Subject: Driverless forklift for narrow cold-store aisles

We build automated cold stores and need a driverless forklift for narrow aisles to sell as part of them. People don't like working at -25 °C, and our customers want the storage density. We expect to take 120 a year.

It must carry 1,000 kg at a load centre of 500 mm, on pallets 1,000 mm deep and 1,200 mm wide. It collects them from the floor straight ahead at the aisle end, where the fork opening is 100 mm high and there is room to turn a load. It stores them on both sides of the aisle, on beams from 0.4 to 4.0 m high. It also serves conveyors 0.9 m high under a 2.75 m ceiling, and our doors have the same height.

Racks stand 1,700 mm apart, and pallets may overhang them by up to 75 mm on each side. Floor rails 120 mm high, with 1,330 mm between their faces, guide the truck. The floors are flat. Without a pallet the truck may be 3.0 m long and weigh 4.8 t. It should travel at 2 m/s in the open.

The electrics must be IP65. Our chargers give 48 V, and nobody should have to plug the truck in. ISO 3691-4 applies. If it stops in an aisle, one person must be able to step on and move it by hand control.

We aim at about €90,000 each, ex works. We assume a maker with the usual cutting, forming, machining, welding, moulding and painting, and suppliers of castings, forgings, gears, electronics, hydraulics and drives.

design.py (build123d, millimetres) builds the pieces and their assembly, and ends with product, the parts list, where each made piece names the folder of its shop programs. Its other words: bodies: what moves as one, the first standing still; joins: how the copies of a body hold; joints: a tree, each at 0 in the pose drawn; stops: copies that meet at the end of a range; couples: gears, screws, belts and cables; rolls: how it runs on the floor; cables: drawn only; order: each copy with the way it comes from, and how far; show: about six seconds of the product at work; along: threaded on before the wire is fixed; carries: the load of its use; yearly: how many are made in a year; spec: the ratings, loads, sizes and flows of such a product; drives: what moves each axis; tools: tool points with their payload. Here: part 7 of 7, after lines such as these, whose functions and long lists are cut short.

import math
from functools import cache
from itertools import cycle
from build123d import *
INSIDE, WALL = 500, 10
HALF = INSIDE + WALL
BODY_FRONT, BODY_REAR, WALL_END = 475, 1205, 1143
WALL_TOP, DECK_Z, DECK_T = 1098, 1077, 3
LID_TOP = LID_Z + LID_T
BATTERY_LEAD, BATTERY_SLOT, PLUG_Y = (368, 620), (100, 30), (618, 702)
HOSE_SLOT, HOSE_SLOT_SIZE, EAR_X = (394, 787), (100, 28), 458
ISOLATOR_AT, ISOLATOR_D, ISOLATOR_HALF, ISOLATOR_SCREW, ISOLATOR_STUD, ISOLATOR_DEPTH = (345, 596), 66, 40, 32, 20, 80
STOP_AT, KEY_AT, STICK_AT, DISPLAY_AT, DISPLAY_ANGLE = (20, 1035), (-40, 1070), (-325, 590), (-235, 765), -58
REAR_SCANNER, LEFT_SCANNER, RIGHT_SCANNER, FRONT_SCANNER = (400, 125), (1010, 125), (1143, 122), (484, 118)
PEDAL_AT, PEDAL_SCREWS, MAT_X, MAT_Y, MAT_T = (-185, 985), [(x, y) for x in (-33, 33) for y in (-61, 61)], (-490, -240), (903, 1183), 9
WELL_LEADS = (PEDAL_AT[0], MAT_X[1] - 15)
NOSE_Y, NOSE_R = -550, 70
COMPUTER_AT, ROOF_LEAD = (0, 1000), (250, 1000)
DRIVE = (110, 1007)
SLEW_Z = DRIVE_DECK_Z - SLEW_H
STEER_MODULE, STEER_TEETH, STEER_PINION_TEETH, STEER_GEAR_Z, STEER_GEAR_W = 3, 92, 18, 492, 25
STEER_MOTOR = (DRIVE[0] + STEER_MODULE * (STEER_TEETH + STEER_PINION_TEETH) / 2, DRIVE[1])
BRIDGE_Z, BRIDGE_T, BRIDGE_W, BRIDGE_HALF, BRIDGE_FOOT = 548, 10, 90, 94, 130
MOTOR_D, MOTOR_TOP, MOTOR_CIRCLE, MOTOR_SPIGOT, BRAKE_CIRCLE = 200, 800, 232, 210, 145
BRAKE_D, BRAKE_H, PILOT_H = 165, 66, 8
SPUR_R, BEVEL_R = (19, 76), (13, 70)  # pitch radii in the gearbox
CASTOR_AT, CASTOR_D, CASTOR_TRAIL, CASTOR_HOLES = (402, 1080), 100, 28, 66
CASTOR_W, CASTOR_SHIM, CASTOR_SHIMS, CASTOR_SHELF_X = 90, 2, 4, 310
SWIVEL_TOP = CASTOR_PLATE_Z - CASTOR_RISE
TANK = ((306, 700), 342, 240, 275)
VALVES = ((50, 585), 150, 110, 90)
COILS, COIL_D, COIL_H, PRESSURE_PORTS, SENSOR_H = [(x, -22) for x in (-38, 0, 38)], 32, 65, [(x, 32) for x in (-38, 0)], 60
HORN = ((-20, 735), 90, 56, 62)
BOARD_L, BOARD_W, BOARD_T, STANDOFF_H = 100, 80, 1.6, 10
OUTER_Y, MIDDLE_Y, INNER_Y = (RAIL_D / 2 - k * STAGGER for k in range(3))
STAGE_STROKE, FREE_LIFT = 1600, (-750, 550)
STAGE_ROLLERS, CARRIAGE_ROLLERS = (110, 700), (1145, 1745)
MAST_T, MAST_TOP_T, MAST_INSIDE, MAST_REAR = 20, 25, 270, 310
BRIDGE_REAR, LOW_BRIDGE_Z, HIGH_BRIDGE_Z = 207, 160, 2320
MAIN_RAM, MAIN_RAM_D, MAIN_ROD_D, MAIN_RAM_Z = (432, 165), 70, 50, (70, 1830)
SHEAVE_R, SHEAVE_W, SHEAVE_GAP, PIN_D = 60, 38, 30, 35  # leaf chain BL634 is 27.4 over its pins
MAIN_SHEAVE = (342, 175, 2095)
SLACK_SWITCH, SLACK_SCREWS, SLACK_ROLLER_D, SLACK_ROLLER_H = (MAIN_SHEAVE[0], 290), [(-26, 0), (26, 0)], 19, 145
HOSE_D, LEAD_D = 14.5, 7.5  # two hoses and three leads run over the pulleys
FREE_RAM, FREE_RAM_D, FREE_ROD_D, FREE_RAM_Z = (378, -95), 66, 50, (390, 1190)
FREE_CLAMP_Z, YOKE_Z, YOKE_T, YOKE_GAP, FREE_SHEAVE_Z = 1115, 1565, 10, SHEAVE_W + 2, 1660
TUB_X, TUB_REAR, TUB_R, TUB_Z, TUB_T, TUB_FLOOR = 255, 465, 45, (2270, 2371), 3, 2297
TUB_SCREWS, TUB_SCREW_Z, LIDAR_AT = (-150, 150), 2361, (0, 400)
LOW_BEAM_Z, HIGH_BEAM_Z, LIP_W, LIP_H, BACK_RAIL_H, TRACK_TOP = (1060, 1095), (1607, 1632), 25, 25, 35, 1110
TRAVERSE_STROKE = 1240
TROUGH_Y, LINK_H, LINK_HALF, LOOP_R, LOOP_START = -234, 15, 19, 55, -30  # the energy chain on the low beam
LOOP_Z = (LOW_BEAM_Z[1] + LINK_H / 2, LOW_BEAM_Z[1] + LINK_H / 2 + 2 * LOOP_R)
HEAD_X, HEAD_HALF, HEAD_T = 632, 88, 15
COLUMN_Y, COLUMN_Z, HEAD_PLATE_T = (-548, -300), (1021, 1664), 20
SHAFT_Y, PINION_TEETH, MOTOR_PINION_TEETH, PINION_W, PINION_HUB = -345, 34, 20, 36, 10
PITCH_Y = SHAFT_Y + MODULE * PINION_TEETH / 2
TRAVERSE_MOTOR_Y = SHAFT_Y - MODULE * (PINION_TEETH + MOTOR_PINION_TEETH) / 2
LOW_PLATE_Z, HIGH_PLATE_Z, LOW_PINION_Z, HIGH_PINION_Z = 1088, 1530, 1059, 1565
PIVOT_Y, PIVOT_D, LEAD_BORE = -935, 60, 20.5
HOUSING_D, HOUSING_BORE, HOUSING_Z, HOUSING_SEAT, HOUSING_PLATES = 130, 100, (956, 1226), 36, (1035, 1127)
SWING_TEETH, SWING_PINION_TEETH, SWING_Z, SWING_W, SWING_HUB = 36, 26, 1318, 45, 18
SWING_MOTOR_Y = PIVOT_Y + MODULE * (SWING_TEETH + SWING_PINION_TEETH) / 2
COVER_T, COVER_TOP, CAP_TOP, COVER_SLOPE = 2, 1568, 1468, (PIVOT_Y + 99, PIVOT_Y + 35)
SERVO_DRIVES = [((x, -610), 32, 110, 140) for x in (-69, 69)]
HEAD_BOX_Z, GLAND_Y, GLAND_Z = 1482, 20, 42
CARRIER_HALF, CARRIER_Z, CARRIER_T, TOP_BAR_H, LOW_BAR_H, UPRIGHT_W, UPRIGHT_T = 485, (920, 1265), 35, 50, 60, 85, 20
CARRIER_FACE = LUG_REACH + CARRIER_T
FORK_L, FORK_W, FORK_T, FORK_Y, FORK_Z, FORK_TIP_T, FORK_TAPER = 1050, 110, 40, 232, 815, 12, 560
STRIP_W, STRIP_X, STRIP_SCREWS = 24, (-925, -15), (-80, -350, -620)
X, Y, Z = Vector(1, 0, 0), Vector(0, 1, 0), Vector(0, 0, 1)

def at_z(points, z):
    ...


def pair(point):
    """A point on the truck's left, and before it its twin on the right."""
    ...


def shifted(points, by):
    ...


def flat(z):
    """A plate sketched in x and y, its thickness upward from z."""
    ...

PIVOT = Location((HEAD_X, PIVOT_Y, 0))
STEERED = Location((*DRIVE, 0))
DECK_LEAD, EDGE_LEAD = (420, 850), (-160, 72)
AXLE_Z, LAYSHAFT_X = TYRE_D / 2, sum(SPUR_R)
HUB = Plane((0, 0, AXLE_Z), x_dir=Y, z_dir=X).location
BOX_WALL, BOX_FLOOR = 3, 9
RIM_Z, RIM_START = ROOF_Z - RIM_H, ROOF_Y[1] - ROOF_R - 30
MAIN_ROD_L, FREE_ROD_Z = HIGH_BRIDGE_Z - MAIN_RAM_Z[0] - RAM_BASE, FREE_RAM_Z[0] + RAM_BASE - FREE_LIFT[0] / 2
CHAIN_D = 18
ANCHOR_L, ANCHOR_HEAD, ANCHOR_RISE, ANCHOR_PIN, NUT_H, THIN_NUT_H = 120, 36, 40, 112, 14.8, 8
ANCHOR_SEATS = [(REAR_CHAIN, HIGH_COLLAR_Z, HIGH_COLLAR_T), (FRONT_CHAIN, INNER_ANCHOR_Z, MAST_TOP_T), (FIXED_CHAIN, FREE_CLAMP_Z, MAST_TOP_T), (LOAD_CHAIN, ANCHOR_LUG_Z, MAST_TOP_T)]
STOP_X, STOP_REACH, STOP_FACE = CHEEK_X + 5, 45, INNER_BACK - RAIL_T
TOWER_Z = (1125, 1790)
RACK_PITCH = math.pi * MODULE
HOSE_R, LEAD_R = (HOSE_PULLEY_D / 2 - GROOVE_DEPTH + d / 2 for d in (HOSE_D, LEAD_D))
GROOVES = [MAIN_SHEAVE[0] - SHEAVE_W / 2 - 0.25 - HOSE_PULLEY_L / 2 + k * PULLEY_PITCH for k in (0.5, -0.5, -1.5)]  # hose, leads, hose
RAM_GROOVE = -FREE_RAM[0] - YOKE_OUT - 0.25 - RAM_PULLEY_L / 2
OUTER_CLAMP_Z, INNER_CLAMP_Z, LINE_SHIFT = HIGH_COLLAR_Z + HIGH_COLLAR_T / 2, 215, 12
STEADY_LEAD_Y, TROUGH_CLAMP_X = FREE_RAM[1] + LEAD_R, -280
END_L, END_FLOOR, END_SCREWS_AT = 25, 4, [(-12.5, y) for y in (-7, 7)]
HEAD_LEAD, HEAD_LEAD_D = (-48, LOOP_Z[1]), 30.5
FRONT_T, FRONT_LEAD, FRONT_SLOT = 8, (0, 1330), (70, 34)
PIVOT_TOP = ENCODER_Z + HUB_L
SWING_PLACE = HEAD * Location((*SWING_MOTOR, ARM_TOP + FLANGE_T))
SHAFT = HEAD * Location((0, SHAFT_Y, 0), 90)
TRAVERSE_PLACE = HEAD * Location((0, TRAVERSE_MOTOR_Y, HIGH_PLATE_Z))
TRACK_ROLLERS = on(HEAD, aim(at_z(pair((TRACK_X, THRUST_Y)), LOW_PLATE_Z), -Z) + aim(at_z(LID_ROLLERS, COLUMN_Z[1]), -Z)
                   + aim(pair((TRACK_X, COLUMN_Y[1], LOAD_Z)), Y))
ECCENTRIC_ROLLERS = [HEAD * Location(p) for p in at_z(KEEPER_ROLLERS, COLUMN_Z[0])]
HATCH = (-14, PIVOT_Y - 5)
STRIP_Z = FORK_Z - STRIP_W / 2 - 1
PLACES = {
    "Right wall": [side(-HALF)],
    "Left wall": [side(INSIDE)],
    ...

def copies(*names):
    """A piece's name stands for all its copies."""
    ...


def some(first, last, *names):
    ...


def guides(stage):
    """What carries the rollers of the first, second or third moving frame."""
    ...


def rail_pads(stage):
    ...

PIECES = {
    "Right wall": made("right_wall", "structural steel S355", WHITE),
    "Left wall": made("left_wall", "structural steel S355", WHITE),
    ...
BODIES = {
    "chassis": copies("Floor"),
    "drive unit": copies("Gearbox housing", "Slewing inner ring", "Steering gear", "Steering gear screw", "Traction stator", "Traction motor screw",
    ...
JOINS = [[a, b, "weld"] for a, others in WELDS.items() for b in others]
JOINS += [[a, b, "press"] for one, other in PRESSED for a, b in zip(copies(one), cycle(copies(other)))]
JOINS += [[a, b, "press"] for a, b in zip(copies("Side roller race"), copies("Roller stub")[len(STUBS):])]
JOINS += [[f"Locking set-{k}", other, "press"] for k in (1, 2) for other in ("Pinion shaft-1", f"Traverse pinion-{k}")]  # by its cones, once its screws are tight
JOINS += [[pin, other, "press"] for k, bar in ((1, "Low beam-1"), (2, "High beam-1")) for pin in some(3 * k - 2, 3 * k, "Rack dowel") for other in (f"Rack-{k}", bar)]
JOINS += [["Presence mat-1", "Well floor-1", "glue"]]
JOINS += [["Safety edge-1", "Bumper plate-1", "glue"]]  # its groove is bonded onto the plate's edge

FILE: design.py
JOINS += [[part, "Charge insulator-1", "glue"] for part in copies("Charge housing", "Charge strip")]


def hinge(name, on_body, place, moves=None, **more):
    """About the z axis of a place."""
    return {"name": name, "type": "hinge", "on": on_body, "moves": moves or name, "at": list(place.position), "axis": list(Plane(place).z_dir), **more}


def slide(name, on_body, moves, at, axis, span):
    return {"name": name, "type": "slide", "on": on_body, "moves": moves, "at": list(at), "axis": list(axis), "range": list(span)}


def idlers(name, piece, carriers):
    return [hinge(f"{name} {k + 1}", body, place) for k, (place, body) in enumerate(zip(PLACES[piece], cycle(carriers)))]


JOINTS = [
    hinge("steer", "chassis", STEERED * flat(SLEW_Z), "drive unit", range=[-90, 90]),
    hinge("travel", "drive unit", STEERED * HUB, "drive wheel"),
    slide("mast lift", "chassis", "middle mast", (0, OUTER_Y, STAGE_ROLLERS[1]), Z, (0, STAGE_STROKE)),
    slide("inner lift", "middle mast", "inner mast", (0, MIDDLE_Y, STAGE_ROLLERS[1]), Z, (0, STAGE_STROKE)),
    slide("free lift", "inner mast", "carriage", (0, INNER_Y, CARRIAGE_ROLLERS[0]), Z, FREE_LIFT),
    slide("traverse", "carriage", "head", (HEAD_X, PITCH_Y, LOW_BEAM_Z[1]), X, (-TRAVERSE_STROKE, 0)),
    hinge("swing", "head", PIVOT * flat(HOUSING_Z[1]), "forks", range=[0, 180]),
    *[slide(f"free ram {k + 1}", "inner mast", f"free ram {k + 1}", (*p, FREE_ROD_Z), Z, [s / 2 for s in FREE_LIFT]) for k, p in enumerate(pair(FREE_RAM))],
    hinge("layshaft", "drive unit", STEERED * Pos(LAYSHAFT_X, 0, SLEW_Z - 40)),
    hinge("traction rotor", "drive unit", STEERED * flat(MOTOR_TOP)),
    hinge("steering pinion", "chassis", Location((*STEER_MOTOR, BRIDGE_Z))),
    hinge("pinion shaft", "head", SHAFT * flat(LOW_PLATE_Z)),
    hinge("traverse motor", "head", TRAVERSE_PLACE),
    hinge("swing pinion", "head", SWING_PLACE),
    hinge("hose pulley", "middle mast", PLACES["Hose pulley"][0]),
    hinge("ram pulley", "free ram 1", PLACES["Ram pulley"][0]),
    *idlers("load wheel", "Load wheel", ["chassis"]),
    *idlers("guide roller", "Guide roller", ["chassis"]),
    *idlers("castor", "Castor fork", ["chassis"]),
    *idlers("castor wheel", "Castor wheel", ["castor 1", "castor 2"]),
    *idlers("mast roller", "Mast roller", 4 * ["middle mast"] + 4 * ["inner mast"] + 4 * ["carriage"]),
    *idlers("side roller", "Side roller", 4 * ["middle mast"] + 4 * ["inner mast"] + 4 * ["carriage"]),
    *idlers("bed roller", "Bed roller", ["chassis"]),
    *idlers("sheave", "Sheave", ["middle mast", "middle mast", "free ram 1", "free ram 2"]),
    *[hinge(f"track roller {k + 1}", "head", place) for k, place in enumerate(TRACK_ROLLERS + ECCENTRIC_ROLLERS)],
]

COUPLES = [
    {"follows": "layshaft", "drive": "travel", "ratio": BEVEL_R[1] / BEVEL_R[0], "between": ["Gearbox layshaft-1", "Gearbox output-1"], "unit": True},
    {"follows": "traction rotor", "drive": "layshaft", "ratio": -SPUR_R[1] / SPUR_R[0], "between": ["Gearbox pinion-1", "Gearbox layshaft-1"], "unit": True},
    {"follows": "steering pinion", "drive": "steer", "ratio": -STEER_TEETH / STEER_PINION_TEETH, "between": ["Steering pinion-1", "Steering gear-1"]},
    # The three "cable" couples are leaf chains BL634, set at their anchor nuts
    {"follows": "inner lift", "drive": "mast lift", "ratio": 1, "cable": True},
    {"follows": "free ram 1", "drive": "free lift", "ratio": 0.5, "cable": True},
    {"follows": "free ram 2", "drive": "free lift", "ratio": 0.5, "cable": True},
    {"follows": "pinion shaft", "drive": "traverse", "ratio": 360 / (RACK_PITCH * PINION_TEETH), "between": ["Traverse pinion-1", "Rack-1"]},
    {"follows": "traverse motor", "drive": "pinion shaft", "ratio": -PINION_TEETH / MOTOR_PINION_TEETH, "between": ["Motor pinion-1", "Traverse pinion-2"]},
    {"follows": "swing pinion", "drive": "swing", "ratio": -SWING_TEETH / SWING_PINION_TEETH, "between": ["Swing pinion-1", "Swing wheel-1"]},
]

# Each stop of the mast and the carriage has a twin on the left
STOPS = [
    *[{"joint": "mast lift", "at": s, "between": ["Main ram-1", "Main barrel-1"]} for s in (0, STAGE_STROKE)],
    *[{"joint": "free lift", "at": s, "between": ["Carriage cheek-1", stop]} for s, stop in zip(FREE_LIFT, ("Bottom stop-1", "Top stop-1"))],
    {"joint": "traverse", "at": -TRAVERSE_STROKE, "between": ["Stop lug-1", "Buffer-1"]},
    {"joint": "traverse", "at": 0, "between": ["Stop lug-1", "Buffer-2"]},
    {"joint": "swing", "at": 0, "between": ["Upright-2", "Swing buffer-1"]},
    {"joint": "swing", "at": 180, "between": ["Upright-1", "Swing buffer-2"]},
]

# Each lift is a pair of rams, named by its right one, with the pair's force at 120 bar and at the relief valve's 130; its "brake" is the pair's own
# seated valve. The safety controller opens the main rams' valve only with the carriage at its top stop, so the free lift rises first and sinks last.
DRIVES = [
    {"joint": "travel", "by": ["Traction stator-1", "Traction rotor-1"], "rated": 500, "peak": 1100, "speed": 742, "brake": True},
    {"joint": "steer", "by": ["Steering motor-1", "Steering motor shaft-1"], "rated": 550, "peak": 800, "speed": 55},
    {"joint": "mast lift", "by": ["Main barrel-1", "Main ram-1"], "rated": 47000, "peak": 51000, "speed": 150, "brake": True},
    {"joint": "free lift", "by": ["Free barrel-1", "Free ram-1"], "rated": 23500, "peak": 25500, "speed": 300, "brake": True},
    {"joint": "traverse", "by": ["Traverse motor-1", "Traverse motor shaft-1"], "rated": 3600, "peak": 7000, "speed": 250, "brake": True},
    {"joint": "swing", "by": ["Swing motor-1", "Swing motor shaft-1"], "rated": 690, "peak": 1200, "speed": 18, "brake": True},
]

def cable(d, *route, finish="black rubber", bend=3):
    """Straight runs between corners, each rounded to bend x d. A body's name stands before the corners that it carries."""
    corners, body = [], "chassis"
    for item in route:
        if isinstance(item, str):
            body = item
        else:
            corners.append((body, Vector(item)))
    legs = [b - a for (_, a), (_, b) in zip(corners, corners[1:])]
    room = [leg.length * (0.95 if k in (0, len(legs) - 1) else 0.5) for k, leg in enumerate(legs)]
    points = [(*corners[0], legs[0])]
    for k, (body, corner) in enumerate(corners[1:-1]):
        before, after = legs[k].normalized(), legs[k + 1].normalized()
        setback = min(bend * d * math.tan(math.radians(before.get_angle(after)) / 2), *room[k:k + 2])
        for point, way in ((corner - before * setback, before), (corner + after * setback, after)):
            if (point - points[-1][1]).length > 1:
                points.append((body, point, way))
    points.append((*corners[-1], legs[-1]))
    return {"d": d, "finish": finish, "through": [[body, [round(v, 1) for v in point], [round(v, 3) for v in way.normalized()]] for body, point, way in points]}


def looped(*runs):
    """Runs of one cable, with a free length between each and the next."""
    return {**runs[0], "through": [point for run in runs for point in run["through"]]}


def abreast(offsets, *route):
    """Routes that keep their places beside a given one; the offsets lie across its first run."""
    corners = [Vector(item) for item in route if not isinstance(item, str)]
    ways = [(b - a).normalized() for a, b in zip(corners, corners[1:])]
    routes = []
    for offset in offsets:
        beside = []
        for corner, before, after in zip(corners, ways[:1] + ways, ways + ways[-1:]):
            mitre = before + after
            reach = offset - before * (offset.dot(mitre) / before.dot(mitre))
            beside.append(tuple(corner + reach))
            offset = reach - after * reach.dot(after)
        routes.append([item if isinstance(item, str) else beside.pop(0) for item in route])
    return routes


def three(pitch, across):
    return [across * (k * pitch) for k in (-1, 0, 1)]


def over(body, x, y, z, r):
    """Up behind a sheave or pulley, and down in front of it."""
    return [body, (x, y + r, z + r), (x, y - r, z + r)]


def leaf_chain(x, y, z, ends, carrier):
    (first_body, first_z), (last_body, last_z) = ends
    route = [first_body, (x, y + SHEAVE_R, first_z), *over(carrier, x, y, z, SHEAVE_R), last_body, (x, y - SHEAVE_R, last_z)]
    return cable(CHAIN_D, *route, finish="blackened steel", bend=SHEAVE_R / CHAIN_D)


ANCHOR_TOPS = [z + t + ANCHOR_RISE + ANCHOR_HEAD for _, z, t in ANCHOR_SEATS]
DRIVE_FACE = SERVO_DRIVES[1][0][0] - SERVO_DRIVES[1][1] / 2
RED, PIPE = "red rubber", "blackened steel"
PLUG_FACE, PLUG_Z = PLUG_Y[1], BATTERY_LEAD[1]
ISOLATOR_IN, ISOLATOR_OUT = [(ISOLATOR_AT[0], BODY_REAR - ISOLATOR_DEPTH, ISOLATOR_AT[1] + s * ISOLATOR_STUD) for s in (-1, 1)]


def up_the_mast(x, d, r):
    """From the hose shelf through the outer clamp, over the pulley and through the inner clamp."""
    _, y, z = MAIN_SHEAVE
    outer, inner = MAST_INSIDE - d / 2, STOP_FACE - d / 2
    return [(x, 320, 1130), (x, outer, 1270), (x, outer, OUTER_CLAMP_Z + 40), (x, y + r, 1900), *over("middle mast", x, y, z, r),
            "inner mast", (x, y - r, 440), (x - LINE_SHIFT, inner, 350), (x - LINE_SHIFT, inner, 130)]


def lift_hose(y, x, shelf_y, groove_x):
    return cable(HOSE_D, (-7, y, HOSE_SLOT[1]), (x, y, HOSE_SLOT[1]), (x, 450, HOSE_SLOT[1]), (x, shelf_y, 760), (groove_x, shelf_y, 760),
                 *up_the_mast(groove_x, HOSE_D, HOSE_R), (groove_x - LINE_SHIFT, -56, 64), bend=HOSE_R / HOSE_D)


def in_head(*points):
    return [(HEAD_X + x, y, z) for x, y, z in points]

def head_leads():
    """Control, minus and plus, side by side from their fuses to the right servo drive."""
    z, top, floor = HOSE_SLOT[1], LID_TOP + TANK[3] + 9, LOW_BEAM_Z[1] + LEAD_D / 2
    starts = [[(105, 735, 800), (105, 735, 872), (105, 856, 872), (200, 856, 872), (320 - LEAD_D, 945, 872), (320 - LEAD_D, 945, top)],
              [(423, 960, 862), (320, 960, 862), (320, 960, top)], [(450, 1000, top), (320 + LEAD_D, 1000, top)]]
    fixed = abreast(three(LEAD_D, X), (320, 880, top), (320, 555, top), (320, 555, 960), (375, 555, 870), (375, 555, z), (375, 470, z), (GROOVES[1], 425, z), (GROOVES[1], 335, z),
                    *up_the_mast(GROOVES[1], LEAD_D, LEAD_R), (GROOVES[1] - LINE_SHIFT, -150, 130), (RAM_GROOVE, -150, 130), (RAM_GROOVE, STEADY_LEAD_Y, 130),
                    (RAM_GROOVE, STEADY_LEAD_Y, FREE_CLAMP_Z + 60), *over("free ram 1", RAM_GROOVE, FREE_RAM[1], FREE_SHEAVE_Z, LEAD_R),
                    "carriage", (RAM_GROOVE, FREE_RAM[1] - LEAD_R, 1160), (RAM_GROOVE, TROUGH_Y, 1160), (-365, TROUGH_Y, 1160), (-320, TROUGH_Y, floor), (-130, TROUGH_Y, floor),
                    (-80, TROUGH_Y, LOOP_Z[0]), (LOOP_START, TROUGH_Y, LOOP_Z[0]))
    across = Y * math.copysign(1, fixed[2][-1][1] - TROUGH_Y)
    x, z = HEAD_LEAD
    moving = abreast(three(LEAD_D, across), *in_head((-12, TROUGH_Y, z), (x, TROUGH_Y, z), (x, -345, z), (x, -385, 1195), (x, -519, 1195), (x, -519, 1243), (-20, -519, 1280),
                                                      (-20, -519, FRONT_LEAD[1]), (-20, -585, FRONT_LEAD[1]), (-DRIVE_FACE, -585, FRONT_LEAD[1])))
    return [looped(cable(LEAD_D, *start, *run, bend=LEAD_R / LEAD_D), chain_bend(LEAD_D, run[-1][1]), cable(LEAD_D, "head", *rest)) for start, run, rest in zip(starts, fixed, moving)]


def chain_bend(d, y):
    """The energy chain's bend, beside the head."""
    return cable(d, "head", *in_head((-END_L, y, LOOP_Z[0]), (LOOP_R, y, LOOP_Z[0]), (LOOP_R, y, LOOP_Z[1]), (-3, y, LOOP_Z[1])), bend=LOOP_R / d)


def chain_band(y):
    return looped(cable(LINK_H, "carriage", (LOOP_START, y, LOOP_Z[0]), (LOOP_START + END_L, y, LOOP_Z[0]), finish="black plastic"), chain_bend(LINK_H, y))


def traction_leads():
    """Three phases and the sensor lead, with a loop for the steering."""
    offsets = [*three(12, Y), Y * 22]
    fixed = abreast(offsets, (423, 1110, 687), (365, 1110, 687), (365, 1110, 1045), (275, 1110, 1045), (205, DRIVE[1], 1045), (160, DRIVE[1], 1045))
    moving = abreast(offsets, "drive unit", (3, DRIVE[1], 870), (3, DRIVE[1], 780))
    return [looped(cable(d, *run), cable(d, *rest)) for d, run, rest in zip((12, 12, 12, 6), fixed, moving)]


def pump_leads():
    routes = abreast([*three(14, Y), Y * 7 - Z * 9], (423, 1050, 862), (360, 1050, 862), (360, 1050, 980), (250, 1050, 980), (250, 845, 980), (-365, 845, 980), (-365, 695, 980))
    return [cable(d, *route, bend=42 / d) for d, route in zip((14, 14, 14, 6), routes)]


# Three leads from the left hose grommet, over the tank's hoses, to the safety controller's front
TO_CONTROLLER = abreast(three(9, X), (419, 450, HOSE_SLOT[1]), (419, 571, HOSE_SLOT[1]), (128, 571, HOSE_SLOT[1]), (128, 571, 856), (128, 690, 856), (-70, 735, 856), (-70, 773, 856))
COIL_TOPS = at_z(shifted(COILS, VALVES[0]), LID_TOP + VALVES[3] + COIL_H)
SENSOR_TOPS = at_z(shifted(PRESSURE_PORTS, VALVES[0]), LID_TOP + VALVES[3] + SENSOR_H)


def valve_lead(x, y, z, end):
    """From the safety controller's top, at the height z, down onto a coil or sensor of the valve block."""
    return cable(6, (x, y, 880), (x, y, z), (end[0], y - 20, z), (*end[:2], z), end)


def under_roof(dx, dy, z):
    """From the navigation computer down through the roof."""
    x, y = ROOF_LEAD[0] + dx, ROOF_LEAD[1] + dy
    return [(112, y, z), (x, y, z), (x, y, RIM_Z - 10)]


def from_head_board(x, dy):
    """Down through a gland of the head's box."""
    y = COLUMN_Y[0] - GLAND_Z + dy
    return [(x, COLUMN_Y[0] - BOX_FLOOR - STANDOFF_H - BOARD_T, 1445), (x, y, 1445), (x, y, 1395)]


def fork_lead(hand):
    y, strip_y = PIVOT_Y + 3 * hand, PIVOT_Y + hand * (FORK_Y - (FORK_W + STRIP_W) / 2)
    tip, under_bar, behind_heel = STRIP_X[0] + 45 - CARRIER_FACE - FORK_T, CARRIER_T / 2 - CARRIER_FACE, -CARRIER_FACE - FORK_T / 2
    return cable(5, "head", *in_head(*from_head_board(GLAND_Y + 3 * hand, 0), (GLAND_Y + 3 * hand, PIVOT_Y + 160, 1395), (0, PIVOT_Y + 70, 1448 - 4 * hand), (0, y, 1448 - 4 * hand), (0, y, PIVOT_TOP)),
                 "forks", *in_head((0, y, 895), (under_bar, y, 895), (under_bar, y + 50 * hand, CARRIER_Z[0] - 4), (under_bar, strip_y - 20 * hand, CARRIER_Z[0] - 4),
                                   (behind_heel, strip_y, 880), (behind_heel, strip_y, STRIP_Z), (tip, strip_y, STRIP_Z)))


# 48 V, 500 A: battery > 70 mm2 cores > isolator > main fuse > copper bars 24 x 5 > contactor > traction inverter (350 A for 30 s) and pump inverter
#   (450 A for 2 min). The isolator is turned by hand from behind the truck, and cuts every rail.
#   The inverters share one current limit, the fuse's. Each phase is a single core: 50 mm2 to the pump motor, 35 mm2 to the traction motor.
#   Each motor's encoder and thermistor have a lead of their own to its inverter.
#   The two power strips lead to the battery's charge port, 100 A, which its BMS keeps dead until the charger answers on the two pilot strips.
#   The BMS reports charge and cell temperature on the CAN.
# 48 V, 50 A: contactor > branch fuse > steering drive > steering motor.
# 48 V, 60 A: contactor > branch fuse > two single cores of 10 mm2, over both pulleys and through the energy chain > the head's two servo
#   drives (30 A each) > traverse motor and swing motor, each cable with its brake and encoder pairs. A third lead has 24 V, CAN and the stop pair.
#   All three are chain cable in PUR for 5 d and -35 C, and run at 6.6 d. The two lift hoses are thermoplastic, DN8, for a radius of 45, and run at 46;
#   at -25 C and 300 mm/s they lose 19 bar, of the 34 that the empty carriage gives.
# 24 V, 20 A: main fuse > branch fuse > converter, which runs only with the key on > control fuses; CAN runs in the same cables.
#   10 A, 1.5 mm2: safety controller, whose short-circuit proof terminals feed its sensors and coils. 5 A, 1 mm2: navigation computer.
#   4 A, 0.75 mm2: body board and the drives' logic, by a second core of the safety controller's lead. 4 A, 0.75 mm2: the lead to the head.
#   Safety controller, inputs, each by its own lead: stop button, key switch, pedal, mat, safety edge, four scanners, the wheel's speed sensor, the
#   steering encoder, both pressure sensors, the slack-chain switches; by CANopen Safety: both lift heights, traverse and swing.
#   Its two-pole outputs: the travel brake's coil (2.3 A), the contactor's coil, the safe torque off of the traction inverter and of the servo drives,
#   each seated valve's coil, the plus of the lowering valve's coil, and the castors' locking valves.
#   So a stop cuts every drive and valve, whatever the inverters or the body board do: the brakes close, and the load stays where it is.
#   The pressure sensors read the lines' loss with the load. So it weighs a pallet only over its first 50 mm, at 20 mm/s, and stops lifting at
#   1100 kg (90 bar in the free rams, 116 in the main rams). It stops lowering when a chain is slack or the forks have landed (under 8 bar in the free
#   rams, under 35 in the main rams). It opens the castors' struts only to travel.
#   Turned aside with a pallet, or spread to 604, the forks stay 300 over the floor, clear of the legs and the front scanner.
#   It allows 2.2 m/s body first and 1.2 m/s forks first with the load down; 0.3 m/s and 5 degrees of steering above 1.5 m; no travel with the forks
#   reached out. Empty, it travels with them turned aside, except into or out of a pallet.
#   It runs by itself only with the mat free, and by hand only with the pedal down, at 0.3 m/s.
#   Body board: the minus of the lowering valve, horn, joystick, display. Head board: swing encoder, marker lamp.
#   Navigation computer: lidar, warning lamp, aerial. It calls a stop when the wheel's speed and the lidar's disagree, as when the tyre slips.
# Only the heavy returns are drawn as cables of their own. Plugs, lugs, fittings, tees and the ties that hold a fixed run every 300 mm are left out,
# and leaf chains, copper bars and the two side bands of the energy chain are drawn round
CABLES = [
    # leaf chains and draw wires
    *[leaf_chain(*p, [("chassis", ANCHOR_TOPS[0]), ("inner mast", ANCHOR_TOPS[1])], "middle mast") for p in pair(MAIN_SHEAVE)],
    *[leaf_chain(*p, [("inner mast", ANCHOR_TOPS[2]), ("carriage", ANCHOR_TOPS[3])], f"free ram {k + 1}") for k, p in enumerate(pair((*FREE_RAM, FREE_SHEAVE_Z)))],
    cable(1, (200, 195, 150), "middle mast", (200, 195, LOW_BRIDGE_Z), finish="steel"),
    cable(1, "inner mast", (150, 1, 175), (150, -7, 175), (150, -7, 200), "carriage", (150, -7, TOWER_Z[0]), finish="steel"),
    # oil: tank to pump, pump to valves, back to the tank, to the main rams, to the free rams
    cable(42, (153, 666, 792), (115, 666, 792), (5, 666, 838), (-35, 666, 838)),
    cable(16, (-80, 640, 918), (-80, 640, 995), (88, 622, 995), (88, 622, 850)),
    cable(24, (107, 620, 815), (153, 620, 815)),
    cable(16, (-7, 571, HOSE_SLOT[1]), (-420, 571, HOSE_SLOT[1]), (-420, 370, HOSE_SLOT[1]), (-420, 370, 620), (-150, 390, 360), (-150, 390, 250), bend=5),
    cable(12, (-150, 390, 250), (-150, 390, 150), (-315, 390, 150), (-315, 305, 150), (-315, 305, 92), finish="zinc steel"),
    cable(12, (-MAIN_RAM[0], 200, 92), (-MAIN_RAM[0], 305, 92), (MAIN_RAM[0], 305, 92), (MAIN_RAM[0], 200, 92), finish=PIPE),
    lift_hose(538, -365, 345, GROOVES[0]), lift_hose(553, -385, 325, GROOVES[2]),
    cable(12, "inner mast", (-412, -95, 415), (-450, -95, 415), (-450, -60, 60), (450, -60, 60), (450, -95, 415), (412, -95, 415), finish=PIPE),
    # 48 V
    cable(17, (345, PLUG_FACE, PLUG_Z), (345, 870, PLUG_Z), (345, 950, ISOLATOR_IN[2]), ISOLATOR_IN, finish=RED),
    cable(17, ISOLATOR_OUT, (345, 990, ISOLATOR_OUT[2]), (345, 990, 730), (345, 920, 810), (345, 920, 930), (445, 920, 930), finish=RED),
    cable(17, (368, PLUG_FACE, PLUG_Z), (368, 942, PLUG_Z), (368, 942, 863), (423, 942, 863)),
    cable(6, (390, PLUG_FACE, PLUG_Z), (390, 933, PLUG_Z), (423, 933, PLUG_Z)),
    cable(8, (445, 920, 975), (345, 920, 975), (345, 1005, 945), (405, 1005, 945), finish=RED),
    cable(8, (405, 975, 945), (375, 975, 945), (375, 975, 850), (423, 975, 850), finish=RED),
    cable(8, (423, 975, 750), (395, 975, 750), (395, 975, 660), (423, 975, 660), finish=RED),
    cable(8, (423, 935, 750), (395, 935, 750), (395, 935, 660), (423, 935, 660)),
    cable(10, (423, 1098, 850), (380, 1098, 850), (380, 1098, 920), (440, 1098, 920)),
    cable(10, (405, 975, 945), (372, 975, 945), (372, 1000, 1008), (450, 1000, 1008), finish=RED),
    cable(8, (450, 1024, 1030), (405, 1024, 1030), (405, 1098, 965), (440, 1098, 965), finish=RED),
    cable(6, (445, 908, 978), (420, 908, 978), (420, 976, 1008), (450, 976, 1008), finish=RED),
    # charging: plus, minus and the pilot pair
    cable(12, (-530, 883, 133), (-440, 883, 133), (-360, 832, 133), (-258, 832, 133), (-258, 832, 430), (-368, 858, 540), (-368, 858, PLUG_Z), (-368, PLUG_FACE, PLUG_Z), finish=RED),
    cable(12, (-530, 914, 133), (-420, 914, 133), (-330, 832, 105), (-243, 832, 105), (-243, 832, 445), (-345, 858, 545), (-345, 858, PLUG_Z), (-345, PLUG_FACE, PLUG_Z)),
    cable(5, (-530, 892, 133), (-435, 894, 135), (-355, 846, 143), (-270, 846, 143), (-270, 846, 390), (-390, 858, 520), (-390, 858, PLUG_Z), (-390, PLUG_FACE, PLUG_Z)),
    # motors
    *traction_leads(), *pump_leads(),
    cable(10, (440, 1149, 940), (275, 1149, 940), (275, DRIVE[1], 940), (275, DRIVE[1], 818)),
    # from the safety controller to the brake, the wheel's speed sensor and the steering encoder
    looped(cable(7, (-95, 812, 880), (-95, 812, 1015), (100, 865, 1015), (220, 880, 1015), (220, DRIVE[1], 1015), (170, DRIVE[1], 1015)),
           cable(7, "drive unit", (67, DRIVE[1], 900), (67, DRIVE[1], MOTOR_TOP + BRAKE_H))),
    looped(cable(6, (-110, 812, 880), (-110, 812, 1028), (100, 865, 1028), (220, 880, 1028), (220, DRIVE[1] - 25, 1028), (170, DRIVE[1] - 25, 1028)),
           cable(6, "drive unit", (3, DRIVE[1] - 25, 870), (3, DRIVE[1] - 25, 780))),
    cable(6, (-65, 822, 880), (-65, 822, 900), (60, 868, 900), (262, 880, 900), (262, 1000, 900), (262, 1000, 818)),
    # the head
    *head_leads(), *[chain_band(TROUGH_Y + s * LINK_HALF) for s in (-1, 1)],
    cable(10, "head", *in_head((-DRIVE_FACE, -640, 1350), (DRIVE_FACE, -640, 1350))),
    cable(10, "head", *in_head((-DRIVE_FACE, -604, 1365), (-8, -604, 1365), (-8, -600, 1170), (0, TRAVERSE_MOTOR_Y, 1170), (0, TRAVERSE_MOTOR_Y, 1210))),
    cable(10, "head", *in_head((DRIVE_FACE, -604, 1365), (8, -604, 1365), (8, -600, 1000), (0, SWING_MOTOR_Y + 36, 1000))),
    cable(6, "head", *in_head(*from_head_board(-GLAND_Y - 4, 2), (-DRIVE_FACE, -588, 1395))),
    cable(5, "head", *in_head(*from_head_board(-GLAND_Y + 4, 2), (-5, PIVOT_Y + 90, 1390), (-5, PIVOT_Y + 40, 1390))),
    cable(4, "head", *in_head(*from_head_board(-GLAND_Y, -4), (-20, PIVOT_Y + 160, 1395), (-20, PIVOT_Y + 60, 1450), (*HATCH, 1450), (*HATCH, CAP_TOP))),
    fork_lead(1), fork_lead(-1),
    # 24 V and CAN
    cable(8, (450, 976, 1036), (400, 976, 1036), (385, 870, 945), (340, 832, 945), (30, 832, 945), (30, 832, 820)),
    cable(8, (70, 773, 790), (70, 761, 790)),
    cable(8, (55, 750, 800), (55, 750, 834), (-25, 800, 834), (-58, 800, 834)),
    cable(4, (KEY_AT[0] - 6, KEY_AT[1], 1035), (KEY_AT[0] - 6, KEY_AT[1], 1010), (-88, 1050, 985), (-88, 1050, 920), (-88, 828, 920), (0, 828, 920), (0, 828, 820)),
    cable(7, (-132, 826, 802), (-200, 826, 802), (-300, 826, 802), (-330, 835, 802), (-385, 835, 802), (-385, 835, 781)),
    valve_lead(-80, 790, 966, COIL_TOPS[0]), valve_lead(-65, 802, 956, COIL_TOPS[1]), valve_lead(-95, 785, 946, SENSOR_TOPS[0]), valve_lead(-65, 792, 946, SENSOR_TOPS[1]),
    cable(5, (66, 563, 895), (72, 563, 895)),
    cable(5, (-385, 788, 781), (-385, 788, 802), (-200, 788, 802), (-170, 765, 935), (-20, 765, 935), (68, 680, 935), (68, 595, 935), (*COIL_TOPS[2][:2], 935), COIL_TOPS[2]),
    cable(4, (-372, 792, 781), (-372, 792, 796), (-200, 792, 790), (-165, HORN[0][1], 785), (HORN[0][0] - 20, HORN[0][1], 785)),
    cable(5, (-400, 795, 781), (-400, 795, 802), (-310, 795, 802), (-310, 775, 1012), (*STICK_AT, 1012), (*STICK_AT, 1035)),
    cable(5, (-400, 828, 781), (-400, 828, 802), (-325, 828, 802), (-300, 800, 1000), (*DISPLAY_AT, 1000), (*DISPLAY_AT, DECK_Z + DECK_T)),
    cable(6, (-65, 840, 880), (-65, 840, 935), (-55, 1055, 935), (-20, 1055, 990), (*STOP_AT, 1010), (*STOP_AT, 1035)),
    cable(6, (-80, 840, 880), (-80, 840, 950), (-70, 1070, 950), (*KEY_AT, 990), (*KEY_AT, 1035)),
    cable(6, (-58, 856, 860), (300, 856, 860), (438, 880, 886), (438, 985, 886), (438, 985, 918)),
    cable(7, (-58, 856, 848), (330, 856, 848), (395, 880, 780), (395, 933, 780), (423, 933, 780)),
    cable(7, (423, 1020, 730), (395, 1020, 730), (395, 1020, 680), (423, 1020, 680)),
    cable(6, (423, 1135, 850), (400, 1135, 850), (400, 1132, 905), (440, 1132, 905)),
    # rear, left, right and front scanner; safety edge, pedal and mat; both draw-wire encoders
    *[cable(7, *run, *end) for run, end in zip(
        abreast([Y * 4, Y * -4], (-58, 856, 836), (200, 856, 836), (290, 885, 780), (290, 885, 585), (DECK_LEAD[0], 845, 585), (DECK_LEAD[0], 845, 400), (298, 845, 290), (298, 845, 210)),
        ([(290, 858, 125), (303, 910, 125), (303, 1178, 125), (REAR_SCANNER[0], 1178, 125), (REAR_SCANNER[0], BODY_REAR, REAR_SCANNER[1])],
         [(305, 841, 125), (478, 880, 125), (478, *LEFT_SCANNER), (HALF, *LEFT_SCANNER)]))],
    cable(7, (-132, 856, 790), (-224, 856, 790), (-224, 856, 118), (-224, 1182, 118), (-440, 1182, 118), (-480, *RIGHT_SCANNER), (-HALF, *RIGHT_SCANNER)),
    cable(7, (FRONT_SCANNER[0], NOSE_Y - WALL, FRONT_SCANNER[1]), (FRONT_SCANNER[0], -500, FRONT_SCANNER[1]), (487, -420, 95), (487, -200, 95), (487, -100, 38), (487, 330, 38),
          (419, 370, 130), (419, 370, HOSE_SLOT[1]), *TO_CONTROLLER[1]),
    cable(5, (-132, 856, 776), (-210, 856, 776), (-210, 856, EDGE_LEAD[1]), (EDGE_LEAD[0], 1100, EDGE_LEAD[1]), (EDGE_LEAD[0], 1262, EDGE_LEAD[1])),
    cable(5, (-132, 843, 776), (-210, 843, 776), (-210, 843, 300), (WELL_LEADS[0], 843, 260), (WELL_LEADS[0], 843, 210), (WELL_LEADS[0], PEDAL_AT[1] - 54, 210)),
    cable(5, (-132, 843, 790), (-222, 843, 790), (-222, 843, 300), (WELL_LEADS[1], 848, 260), (WELL_LEADS[1], 848, 204), (WELL_LEADS[1], MAT_Y[0], 204)),
    cable(6, (200, 273, 112), (200, 345, 112), (410, 370, 140), (410, 370, HOSE_SLOT[1]), *TO_CONTROLLER[0]),
    cable(5, "inner mast", (GROOVES[1] - LINE_SHIFT - LEAD_D, -40, 130), (170, -40, 130), (170, 1, 130)),
    # both slack-chain switches, in series; the locking valves of the right and the left castor
    cable(6, (-SLACK_SWITCH[0], 307, 1675), (-SLACK_SWITCH[0], 327, 1675), (SLACK_SWITCH[0] - 8, 327, 1675), (SLACK_SWITCH[0] - 8, 307, 1675)),
    cable(6, (SLACK_SWITCH[0] + 8, 307, 1675), (SLACK_SWITCH[0] + 8, 327, 1675), (428, 296, 1500), (428, 296, HOSE_SLOT[1]), *TO_CONTROLLER[2]),
    cable(5, (-132, 856, 804), (-234, 856, 804), (-234, 856, 136), (-234, 945, 136), (-CASTOR_AT[0], 945, SWIVEL_TOP), (-CASTOR_AT[0], 969, SWIVEL_TOP)),
    cable(5, (-58, 856, 824), (195, 856, 824), (278, 870, 772), (278, 870, 570), (410, 832, 570), (410, 832, 215), (300, 828, 215), (300, 828, 140),
          (CASTOR_AT[0], 900, 140), (CASTOR_AT[0], 945, SWIVEL_TOP), (CASTOR_AT[0], 969, SWIVEL_TOP)),
    # the roof: up behind the left post, and on to lidar, lamp and aerial
    cable(12, (85, 740, 800), (85, 740, 915), (85, 832, 915), (380, 832, 915), (470, 832, 985), (475, 600, 985), (487, 600, 1060), (489, 602, 1130), (489, 622, 1400), (489, 653, 1980), (450, 740, RIM_Z - 10),
          *under_roof(-5, -5, 2220)[::-1]),
    cable(7, *under_roof(7, -6, 2245), (60, 590, RIM_Z - 10), (*LIDAR_AT, 2180), (*LIDAR_AT, TUB_FLOOR + TUB_T)),
    cable(5, *under_roof(5, 7, 2250), (350, 1085, RIM_Z - 10), (385, 1085, RIM_Z + 5)),
    cable(5, *under_roof(-4, 8, 2230), (-470, 760, RIM_Z - 10), (-475, 630, 1990), (-475, 590, 1400), (-475, 625, 1330), (-516, 625, 1330), (-516, 606, 1330)),
]


def put(way, travel, *names):
    return [{"put": copies(*names), "from": list(way), "travel": travel}]


def lead(name, *path):
    """Comes in by several straight moves, listed from its place outward."""
    return [{"put": copies(*[name] if isinstance(name, str) else name), "path": [list(move) for move in path]}]


def axial(travel, *names):
    """Each copy comes along its own axis (from behind, if travel is negative); names after the first are parts of the same unit."""
    ways = {}
    for k, place in enumerate(PLACES[names[0]]):
        way = tuple(round(v * math.copysign(1, travel), 4) + 0.0 for v in Plane(place).z_dir)
        ways.setdefault((way, k * (len(names) > 1)), []).extend(f"{name}-{k + 1}" for name in names)
    return [step for (way, _), group in ways.items() for step in put(way, abs(travel), *group)]


def screws(*names):
    return [step for name in names for step in axial(int(PIECES[name]["bought"].split("x")[-1]) + 5, name)]


def from_sides(travel, name):
    """The right copy from the right and the left from the left; from the middle, if travel is negative."""
    way = X * math.copysign(1, travel)
    return put(-way, abs(travel), f"{name}-1") + put(way, abs(travel), f"{name}-2")


def among(steps, names):
    kept = [{**step, "put": [copy for copy in step["put"] if copy in names]} for step in steps]
    return [step for step in kept if step["put"]]


def only(steps, *numbers):
    return among(steps, [copy for step in steps for copy in step["put"] if int(copy.split("-")[-1]) in numbers])


def group(name, *steps):
    return [{"group": name, "steps": [step for some in steps for step in some]}]


def first(name):
    return [{"put": copies(name)}]


def stubs(stage):
    """The welded parts of a moving frame's guides."""
    return among(axial(60, "Side block") + axial(20, "Roller stub"), guides(stage))


def rollers(stage):
    steps = axial(40, "Mast roller race", "Mast roller") + axial(40, "Side roller race", "Side roller")
    return only(steps, *range(4 * stage - 3, 4 * stage + 1)) + among(axial(15, "Roller circlip"), guides(stage))


def pads(stage):
    return among(axial(20, "Rail pad") + screws("Rail pad screw"), rail_pads(stage))


def anchors(k, *aside):
    """A right and a left anchor, each with its top nut run on first."""
    steps = []
    for n in (k, k + 1):
        steps += group(f"anchor {n}", first(f"Chain anchor-{n}"), put(-Z, ANCHOR_L, f"Anchor top nut-{n}")) + lead(f"@anchor {n}", Z * (ANCHOR_L - ANCHOR_RISE + 5), *aside)
    for name in ("Anchor nut", "Anchor lock nut"):
        steps += lead(some(k, k + 1, name), Z * -60, *aside)
    return steps + only(axial(22, "Anchor pin"), k, k + 1)


def yoke(k, pin):
    steps = group(f"yoke {k}", first(f"Yoke base-{k}"), put(Z, 50, f"Yoke cheek-{2 * k - 1}", f"Yoke cheek-{2 * k}")) + put(Z, 60, f"@yoke {k}")
    return steps + only(screws("Yoke screw"), k) + put(Z, 40, f"Yoke cap-{k}") + put(-Y, 150, f"Sheave race-{k + 2}", f"Sheave-{k + 2}") + axial(-115, pin)


CHASSIS = [
    first("Floor"), put(-Y, 60, "Bulkhead"), put(Y, 60, "Partition"), put(-X, 60, "Right wall"), put(X, 60, "Left wall"), put(Z, 400, "Battery lid"),
    put(Y, 450, "Well side"), put(Y, 450, "Well floor"), put(Y, 400, "Well front"), put(Y, 450, "Castor shelf"), put(Y, 450, "Drive deck"), put(Y, 60, "Rear wall"),
    put(-Y, 60, "Vent wall"), put(-Y, 60, "Sill"), put(-Y, 100, "Inner leg plate"), from_sides(150, "Leg core"), from_sides(150, "Leg root"), from_sides(150, "Leg nose"),
    put(Z, 100, "Nose lug"), put(-Z, 100, "Nose shoe"), from_sides(60, "Outer leg plate"), put(-Y, 400, "Leg deck"), put(-Z, 60, "Tie cleat"), from_sides(80, "Rub rail"),
    from_sides(60, "Roller lug"), from_sides(60, "Roller shoe"), put(-Y, 60, "Scanner plate"),
    put(Z, 100, "Trunnion block", "Foot guard"), put(-Y, 60, "Hose shelf"), put(-Y, 200, "Shelf gusset"), axial(40, "Wall boss"), from_sides(-40, "Wall doubler"),
    put(Y, 400, "Bumper plate"), put(-Z, 60, "Jack pad"), put(Z, 60, "Deck bar"), put(-Y, 60, "Collar cheek"),
]
RUNNING_GEAR = [
    group("roller bed", first("Ballast"), put(Z, 60, "Bed bar", "Battery stop"), *[put(Z, 80, f"Bed axle-{k}", f"Bed roller-{k}") for k in range(1, 7)], screws("Bed screw")),
    lead("@roller bed", Z * 160, X * -1100), screws("Ballast screw"), lead("Rear ballast", X * -200, Z * -450), screws("Rear ballast screw"),
    *[put(-Z, 130, f"Load wheel-{k}", f"Load wheel sleeve-{k}") for k in (1, 2, 3, 4)], axial(150, "Axle"), axial(40, "Axle flag"), screws("Axle screw"),
    *[put(X * s, 70, f"Guide sleeve-{k}", f"Guide roller-{k}") for k, s in zip((1, 2, 3, 4), cycle((-1, 1)))], axial(75, "Guide pin"),
    *[put(-Z, 150, *some(2 * k + 1, 2 * k + 2, "Castor shim")) for k in range(CASTOR_SHIMS)],
    axial(-200, "Castor plate", "Castor fork", "Castor wheel"), screws("Castor screw"), put(Z, 100, "Tie bar"), screws("Tie screw"),
    put(Y, 450, "Safety edge"), axial(60, "Safety scanner"), screws("Scanner screw"), put(Z, 100, "Pedal", "Presence mat"), screws("Pedal screw"),
    group("power panel", first("Power panel"), put(-X, 60, "Traction inverter", "Pump inverter", "Steering drive", "Contactor", "Main fuse", "Branch fuses"), screws("Drive screw")),
    lead("@power panel", X * -20, Z * 650), lead("Panel screw", X * -130, Z * 650),
    put(-Z, 450, "Slewing outer ring", "Slewing inner ring"), lead("Slewing screw", Z * 60, Y * 20, Z * 600),
    group("gearbox", [{"put": copies("Gearbox housing", "Gearbox output", "Gearbox layshaft", "Gearbox pinion")}], put(-X, 150, "Drive wheel"), screws("Wheel screw")),
    put(-Z, 450, "@gearbox"), lead("Steering gear", Z * 60, Y * 20, Z * 600), screws("Steering gear screw"), put(Z, 750, "Traction stator", "Traction rotor"),
    screws("Traction motor screw"), put(Z, 320, "Brake magnet", "Brake disc"), screws("Brake screw"),
    group("steering", first("Steering bridge"), put(Z, 80, "Steering motor", "Steering motor shaft"), screws("Steering motor screw"), put(-Z, 70, "Steering pinion"),
          put(-Z, 30, "Steering circlip")),
    lead("@steering", Z * 100, Y * 30, Z * 550), lead("Bridge washer", Z * 100, Y * 20, Z * 550), lead("Bridge screw", Z * 100, Y * 20, Z * 550), put(Y, 80, "Tyre hatch"), screws("Tyre hatch screw"),
]
CARRIAGE = group(
    "carriage", first("Low beam"), put(-Y, 60, "Track rail"), put(Z, 60, "Back rail"), put(Z, 60, "Wing"), put(Z, 60, "High beam"), put(Z, 60, "Beam lip"), put(-X, 60, "End plate"), put(X, 60, "End post"),
    put(Y, 60, "Carriage cheek"), put(Y, 300, "Carriage bar"), put(Y, 300, "Tower front"), put(Y, 300, "Tower side"), put(Y, 120, "Tower back"), from_sides(150, "Load lug"),
    put(Y, 60, "Cable tray"), lead("Chain guide", Z * 20, Y * -100), stubs(3), anchors(7, Y * 400), rollers(3), put(-Y, 80, "Rack shim"), put(-Y, 80, "Rack"),
    screws("Rack screw"), axial(60, "Rack dowel"), axial(30, "Buffer"), put(Z, 120, "Trough clamp", "Chain end-1"), screws("Trough clamp screw"), lead(some(1, 2, "Chain end screw"), Z * 60, Y * -150))
INNER_STAGE = group(
    "inner stage", first("Cross brace"), put(-X, 60, "Right inner rail"), put(X, 60, "Left inner rail"), put(Y, 60, "Inner bridge"), put(-Y, 120, "Inner post", "Top stop"),
    put(Y, 60, "Anchor lug"), put(-Y, 60, "Ram foot", "Ram steady"), put(-Y, 120, "Ram strut"), stubs(2),
    anchors(3, Y * 120), anchors(5, Y * -200), rollers(2), pads(2), axial(900, "Free barrel", "Free ram"),
    axial(30, "Barrel washer"), screws("Free barrel screw"), yoke(1, "Pulley pin"), yoke(2, "Yoke pin"), axial(50, "Ram pulley"), axial(20, "Yoke circlip"),
    put(-X, 60, "Steady clamp"), screws("Steady clamp screw"),
    CARRIAGE, put(-Z, 1800, "@carriage"), put(-Y, 150, "Carriage encoder"), screws("Carriage encoder screw"), put(-Y, 200, "Bottom stop"), screws("Stop screw"),
    put(-Y, 200, "Mast clamp-2"), only(screws("Mast clamp screw"), 3, 4))
MIDDLE_STAGE = group(
    "middle stage", first("Low bridge"), put(-Y, 60, "Right middle rail", "Left middle rail"), put(Y, 60, "High bridge"), put(-Y, 80, "Middle post"), put(Y, 150, "Sheave plate"),
    put(Y, 100, "Bridge web"), put(Y, 100, "Middle web"), axial(60, "Sheave stub"), axial(60, "Pulley stub"), axial(60, "Chain keeper"), stubs(1), rollers(1), pads(1),
    put(X, 55, "Sheave race-1", "Sheave-1"), put(-X, 170, "Sheave race-2", "Sheave-2"), axial(125, "Hose pulley"), axial(20, "Stub circlip"),
    INNER_STAGE, put(-Z, 2400, "@inner stage"))
MAST = group(
    "mast", first("Mast sole"), put(-Y, 60, "Outer rail"), from_sides(60, "Mast foot"), axial(90, "Trunnion"), from_sides(60, "Collar side"), put(Y, 250, "Collar back"),
    from_sides(60, "Rail doubler"), put(-Y, 60, "Mast stay"), put(Y, 350, "High collar"), from_sides(60, "Ram clamp"), from_sides(60, "Mast gusset"), put(Z, 60, "Mast top"),
    put(-Y, 300, "Outer post"), put(Y, 60, "Outer web", "Top web"), put(Y, 60, "Outer spine"),
    axial(60, "Mast boss"), put(X, 60, "Mast tab"),
    *[lead((f"Main barrel-{k}", f"Main ram-{k}"), Z * 22, X * shift, Y * -350) for k, shift in ((1, 200), (2, -200))], screws("Ram clamp screw"), anchors(1),
    put(Z, 100, "Mast encoder"), screws("Mast encoder screw"),
    put(-Y, 120, "Mast clamp-1"), only(screws("Mast clamp screw"), 1, 2), put(Y, 120, "Slack chain switch"), screws("Slack switch screw"),
    MIDDLE_STAGE, put(Z, 2400, "@middle stage"), screws("Main ram screw"))
CARRIER_AND_FORKS = group(
    "carrier", first("Bottom bar"), put(Z, 60, "Upright", "Window plate"), put(Z, 60, "Top bar"), put(Y, 350, "Fork-1"), put(-Y, 350, "Fork-2"), screws("Fork lock screw", "Fork stop screw"),
    axial(40, "Fork strip"), screws("Strip screw"), put(-X, 60, "Photocell"), screws("Photocell screw"), lead("Strip grommet", X * 13, Z * -60))
OVER_HOUSING = (Z * 40, Y * -200)
HEAD_STEPS = group(
    "head", first("Head back"), put(-Z, 60, "Low bearing plate"), put(Z, 60, "High bearing plate"), from_sides(60, "Head side"),
    put(-Y, 400, "Housing plate"), put(-Z, 300, "Pivot housing"), put(Z, 60, "Arm deck"), put(Z, 400, "Head front"), put(Y, 60, "Stop lug", "Chain arm"),
    from_sides(30, "Column strip"), axial(30, "Swing buffer"), put(Y, 30, "Head grommet"), put(Z, 400, "Deck grommet"), put(Z, 60, "Chain end-2"), only(screws("Chain end screw"), 3, 4),
    *[put(-Z, 60, f"{name}-1") + lead(f"{name}-2", *OVER_HOUSING) for name in ("Bearing cup", "Bearing cone", "Pivot seal", "Seal ring")], put(-Y, 260, "Pivot lug-2"),
    group("pivot", first("Pivot shaft"), put(X, 30, "Lug key-2", "Wheel key")), put(Z, 450, "@pivot"), put(X, 30, "Lug key-1"), put(-Z, 60, "Pivot lug-1"),
    put(-Z, 30, "Pivot shim"), put(-Z, 30, "Pivot end plate"),
    screws("Pivot end screw"), CARRIER_AND_FORKS, put(-X, 200, "@carrier"), axial(30, "Carrier washer"), screws("Carrier screw"),
    put(Z, 400, "Swing motor", "Swing motor shaft"), axial(40, "Swing dowel"), screws("Swing motor screw"), put(Z, 120, "Swing wheel"), put(Z, 80, "Swing pinion"),
    put(Z, 60, "Wheel circlip", "Swing circlip"), put(Z, 100, "Encoder post"), put(Z, 60, "Swing encoder", "Encoder hub"), screws("Encoder screw", "Hub screw"),
    axial(20, "Pivot grommet"),
    put(-Z, 650, "Traverse motor", "Traverse motor shaft"), screws("Traverse motor screw"),
    group("upright shaft", first("Pinion shaft"), axial(130, "Shaft collar")), put(Z, 700, "@upright shaft"), axial(130, "Inner shaft seal"),
    put(-Z, 130, "Shaft bearing inner-1", "Shaft bearing outer-1"), put(Z, 130, "Shaft bearing inner-2", "Shaft bearing outer-2"), put(-Z, 110, "Long spacer"),
    put(Z, 120, "Short spacer"), axial(120, "Outer shaft seal"), only(axial(100, "Track roller stud", "Track roller"), 1, 2),
    axial(110, "Traverse pinion"), axial(110, "Locking set"), put(Z, 110, "Motor pinion"), put(Z, 70, "Motor circlip"), only(axial(40, "Track roller stud", "Track roller"), 5, 6),
    put(-Y, 30, "Front grommet"), put(Z, 200, "Head box"), screws("Head box screw"), axial(70, "Head standoff"), put(-Y, 70, "Head board"), screws("Head board screw"),
    put(Z, 200, "Head box lid"), screws("Head box lid screw"), put(Z, 400, "Servo drive"), screws("Servo drive screw"),
    group("cover", first("Cover wrap"), put(Z, 60, "Cover top"), put(Z, 40, "Marker lamp"), screws("Marker screw")), put(Z, 400, "@cover"), screws("Cover screw"),
    put(-Y, 40, "Gear hatch"), screws("Gear hatch screw"))
FRONT_END = [
    MAST, put(Z, 1200, "@mast"), from_sides(60, "Trunnion cap"), screws("Trunnion screw"),
    *[lead((f"Mast tie screw-{k}", f"Mast tie screw-{k + 1}"), Y * 75, X * shift, Z * 400) for k, shift in ((1, 60), (3, -60))], HEAD_STEPS, put(-Y, 300, "@head"),
    group("lid", first("Head lid"), only(axial(40, "Track roller stud", "Track roller"), 3, 4), put(Z, 40, "Head flag"), screws("Flag screw")), put(Z, 80, "@lid"),
    screws("Lid screw"), group("keeper", first("Keeper"), axial(50, "Eccentric stud", "Eccentric roller"), put(-Z, 30, "Eccentric washer"), axial(30, "Eccentric nut")),
    put(-Z, 80, "@keeper"), screws("Keeper screw"),
]
FITTING_OUT = [
    put(Y, 30, "Hose grommet"), put(-Y, 40, "Battery grommet"), put(Z, 400, "Pump motor"), screws("Pump screw"), put(Z, 400, "Oil tank", "Valve block", "Control box", "Safety controller", "Converter", "Horn"),
    put(Z, 400, "Control fuses"), screws("Unit screw"), axial(80, "Pressure sensor"), axial(100, "Battery isolator"), screws("Isolator screw"),
    axial(20, "Body standoff"), put(Z, 350, "Body board"), screws("Body board screw"), put(Z, 300, "Control box lid"), screws("Control lid screw"),
    put(X, 1100, "Battery"), screws("Battery screw"), axial(80, "Battery eye"), put(-X, 60, "Charge housing", "Charge insulator", "Charge strip"), screws("Charge screw"),
    lead("Hand pad", Z * 100), screws("Pad screw"), axial(15, "Pad nut"),
    group("console", first("Deck"), put(Z, 60, "Joystick", "Display"), only(axial(50, "Panel nut"), 3), screws("Display screw")),
    group("motor cover", first("Motor cover"), put(Z, 60, "Stop button", "Key switch"), only(axial(50, "Panel nut"), 1, 2)),
    put(Z, 150, "@console"), put(Z, 150, "@motor cover"), screws("Deck screw"), put(Y, 40, "Rear panel"), screws("Rear panel screw"), from_sides(40, "Door"), screws("Door screw"),
    group("guard", first("Roof"), put(-Z, 60, "Guard frame"), put(-Z, 60, "Roof rim", "Roof bar"), put(-Z, 80, "Roof slat"), put(-Z, 60, "Warning lamp"), screws("Lamp screw"),
          put(-X, 60, "Aerial"), screws("Aerial screw")),
    put(Z, 300, "@guard"), screws("Guard screw"), put(Z, 40, "Tray foot", "Roof grommet"), put(Z, 60, "Roof tray"), screws("Tray screw"), put(Z, 50, "Tray grommet"), put(Z, 60, "Navigation computer"),
    screws("Computer screw"), group("hood", first("Roof hood"), from_sides(30, "Hood end"), put(-Y, 30, "Hood front")), put(Z, 200, "@hood"), screws("Hood screw"),
    group("tub", first("Lidar tray"), put(Y, 200, "Lidar guard"), put(Z, 100, "Lidar", "Lidar side"), screws("Lidar screw")), put(Y, 100, "@tub"), screws("Tub screw"),
    *[group(f"brace {k}", first(f"Brace-{k}"), only(axial(-330, "Brace collar") + axial(-150, "Brace sleeve"), k), only(axial(-30, "Brace nut") + axial(-60, "Rod end"), 2 * k - 1, 2 * k))
      + put(way, 60, f"@brace {k}") for k, way in ((1, -X), (2, X))],
    screws("Brace screw"),
]

PAYLOAD, LOAD_CENTRE = 1000, 500

product = {
    "name": "Narrow aisle autonomous forklift",
    "yearly": 120,
    "pieces": PIECES,
    "bodies": BODIES,
    "joins": JOINS,
    "joints": JOINTS,
    "couples": COUPLES,
    "stops": STOPS,
    "drives": DRIVES,
    "rolls": {"along": [0, -1, 0], "driven_by": "travel", "wheels": [
        ["travel", "Drive wheel-1"], *[[f"load wheel {k}", f"Load wheel-{k}"] for k in (1, 2, 3, 4)], *[[f"castor wheel {k}", f"Castor wheel-{k}"] for k in (1, 2)]]},
    "tools": [{"on": "Fork-1", "at": [HEAD_X - CARRIER_FACE - FORK_T - LOAD_CENTRE, PIVOT_Y, FORK_Z], "payload_kg": PAYLOAD}],
    "carries": [{"on": copies("Fork"), "newtons": 9.81 * PAYLOAD}],
    "cables": CABLES,
    "order": [step for steps in CHASSIS + RUNNING_GEAR + FRONT_END + FITTING_OUT for step in steps],
    "show": [
        {"move": {"travel": 300, "free lift": -700}, "seconds": 1.2},
        {"move": {"traverse": -TRAVERSE_STROKE}, "seconds": 1},
        {"move": {"free lift": FREE_LIFT[1], "traverse": 0}, "seconds": 1.3},
        {"move": {"mast lift": 900, "swing": 180, "traverse": -TRAVERSE_STROKE}, "seconds": 1.8},
        {"move": {"traverse": 0}, "seconds": 1},
        {"move": {"mast lift": 0, "free lift": 0, "swing": 90, "traverse": -HEAD_X, "steer": 60}, "seconds": 1.5},
    ],
    "spec": {"grams": 4260000, "volts": 48, "ip": 65, "size": [1465, 2721, 2456], "hot": {"Lidar-1": 30}},  # the lidar's window heater
}
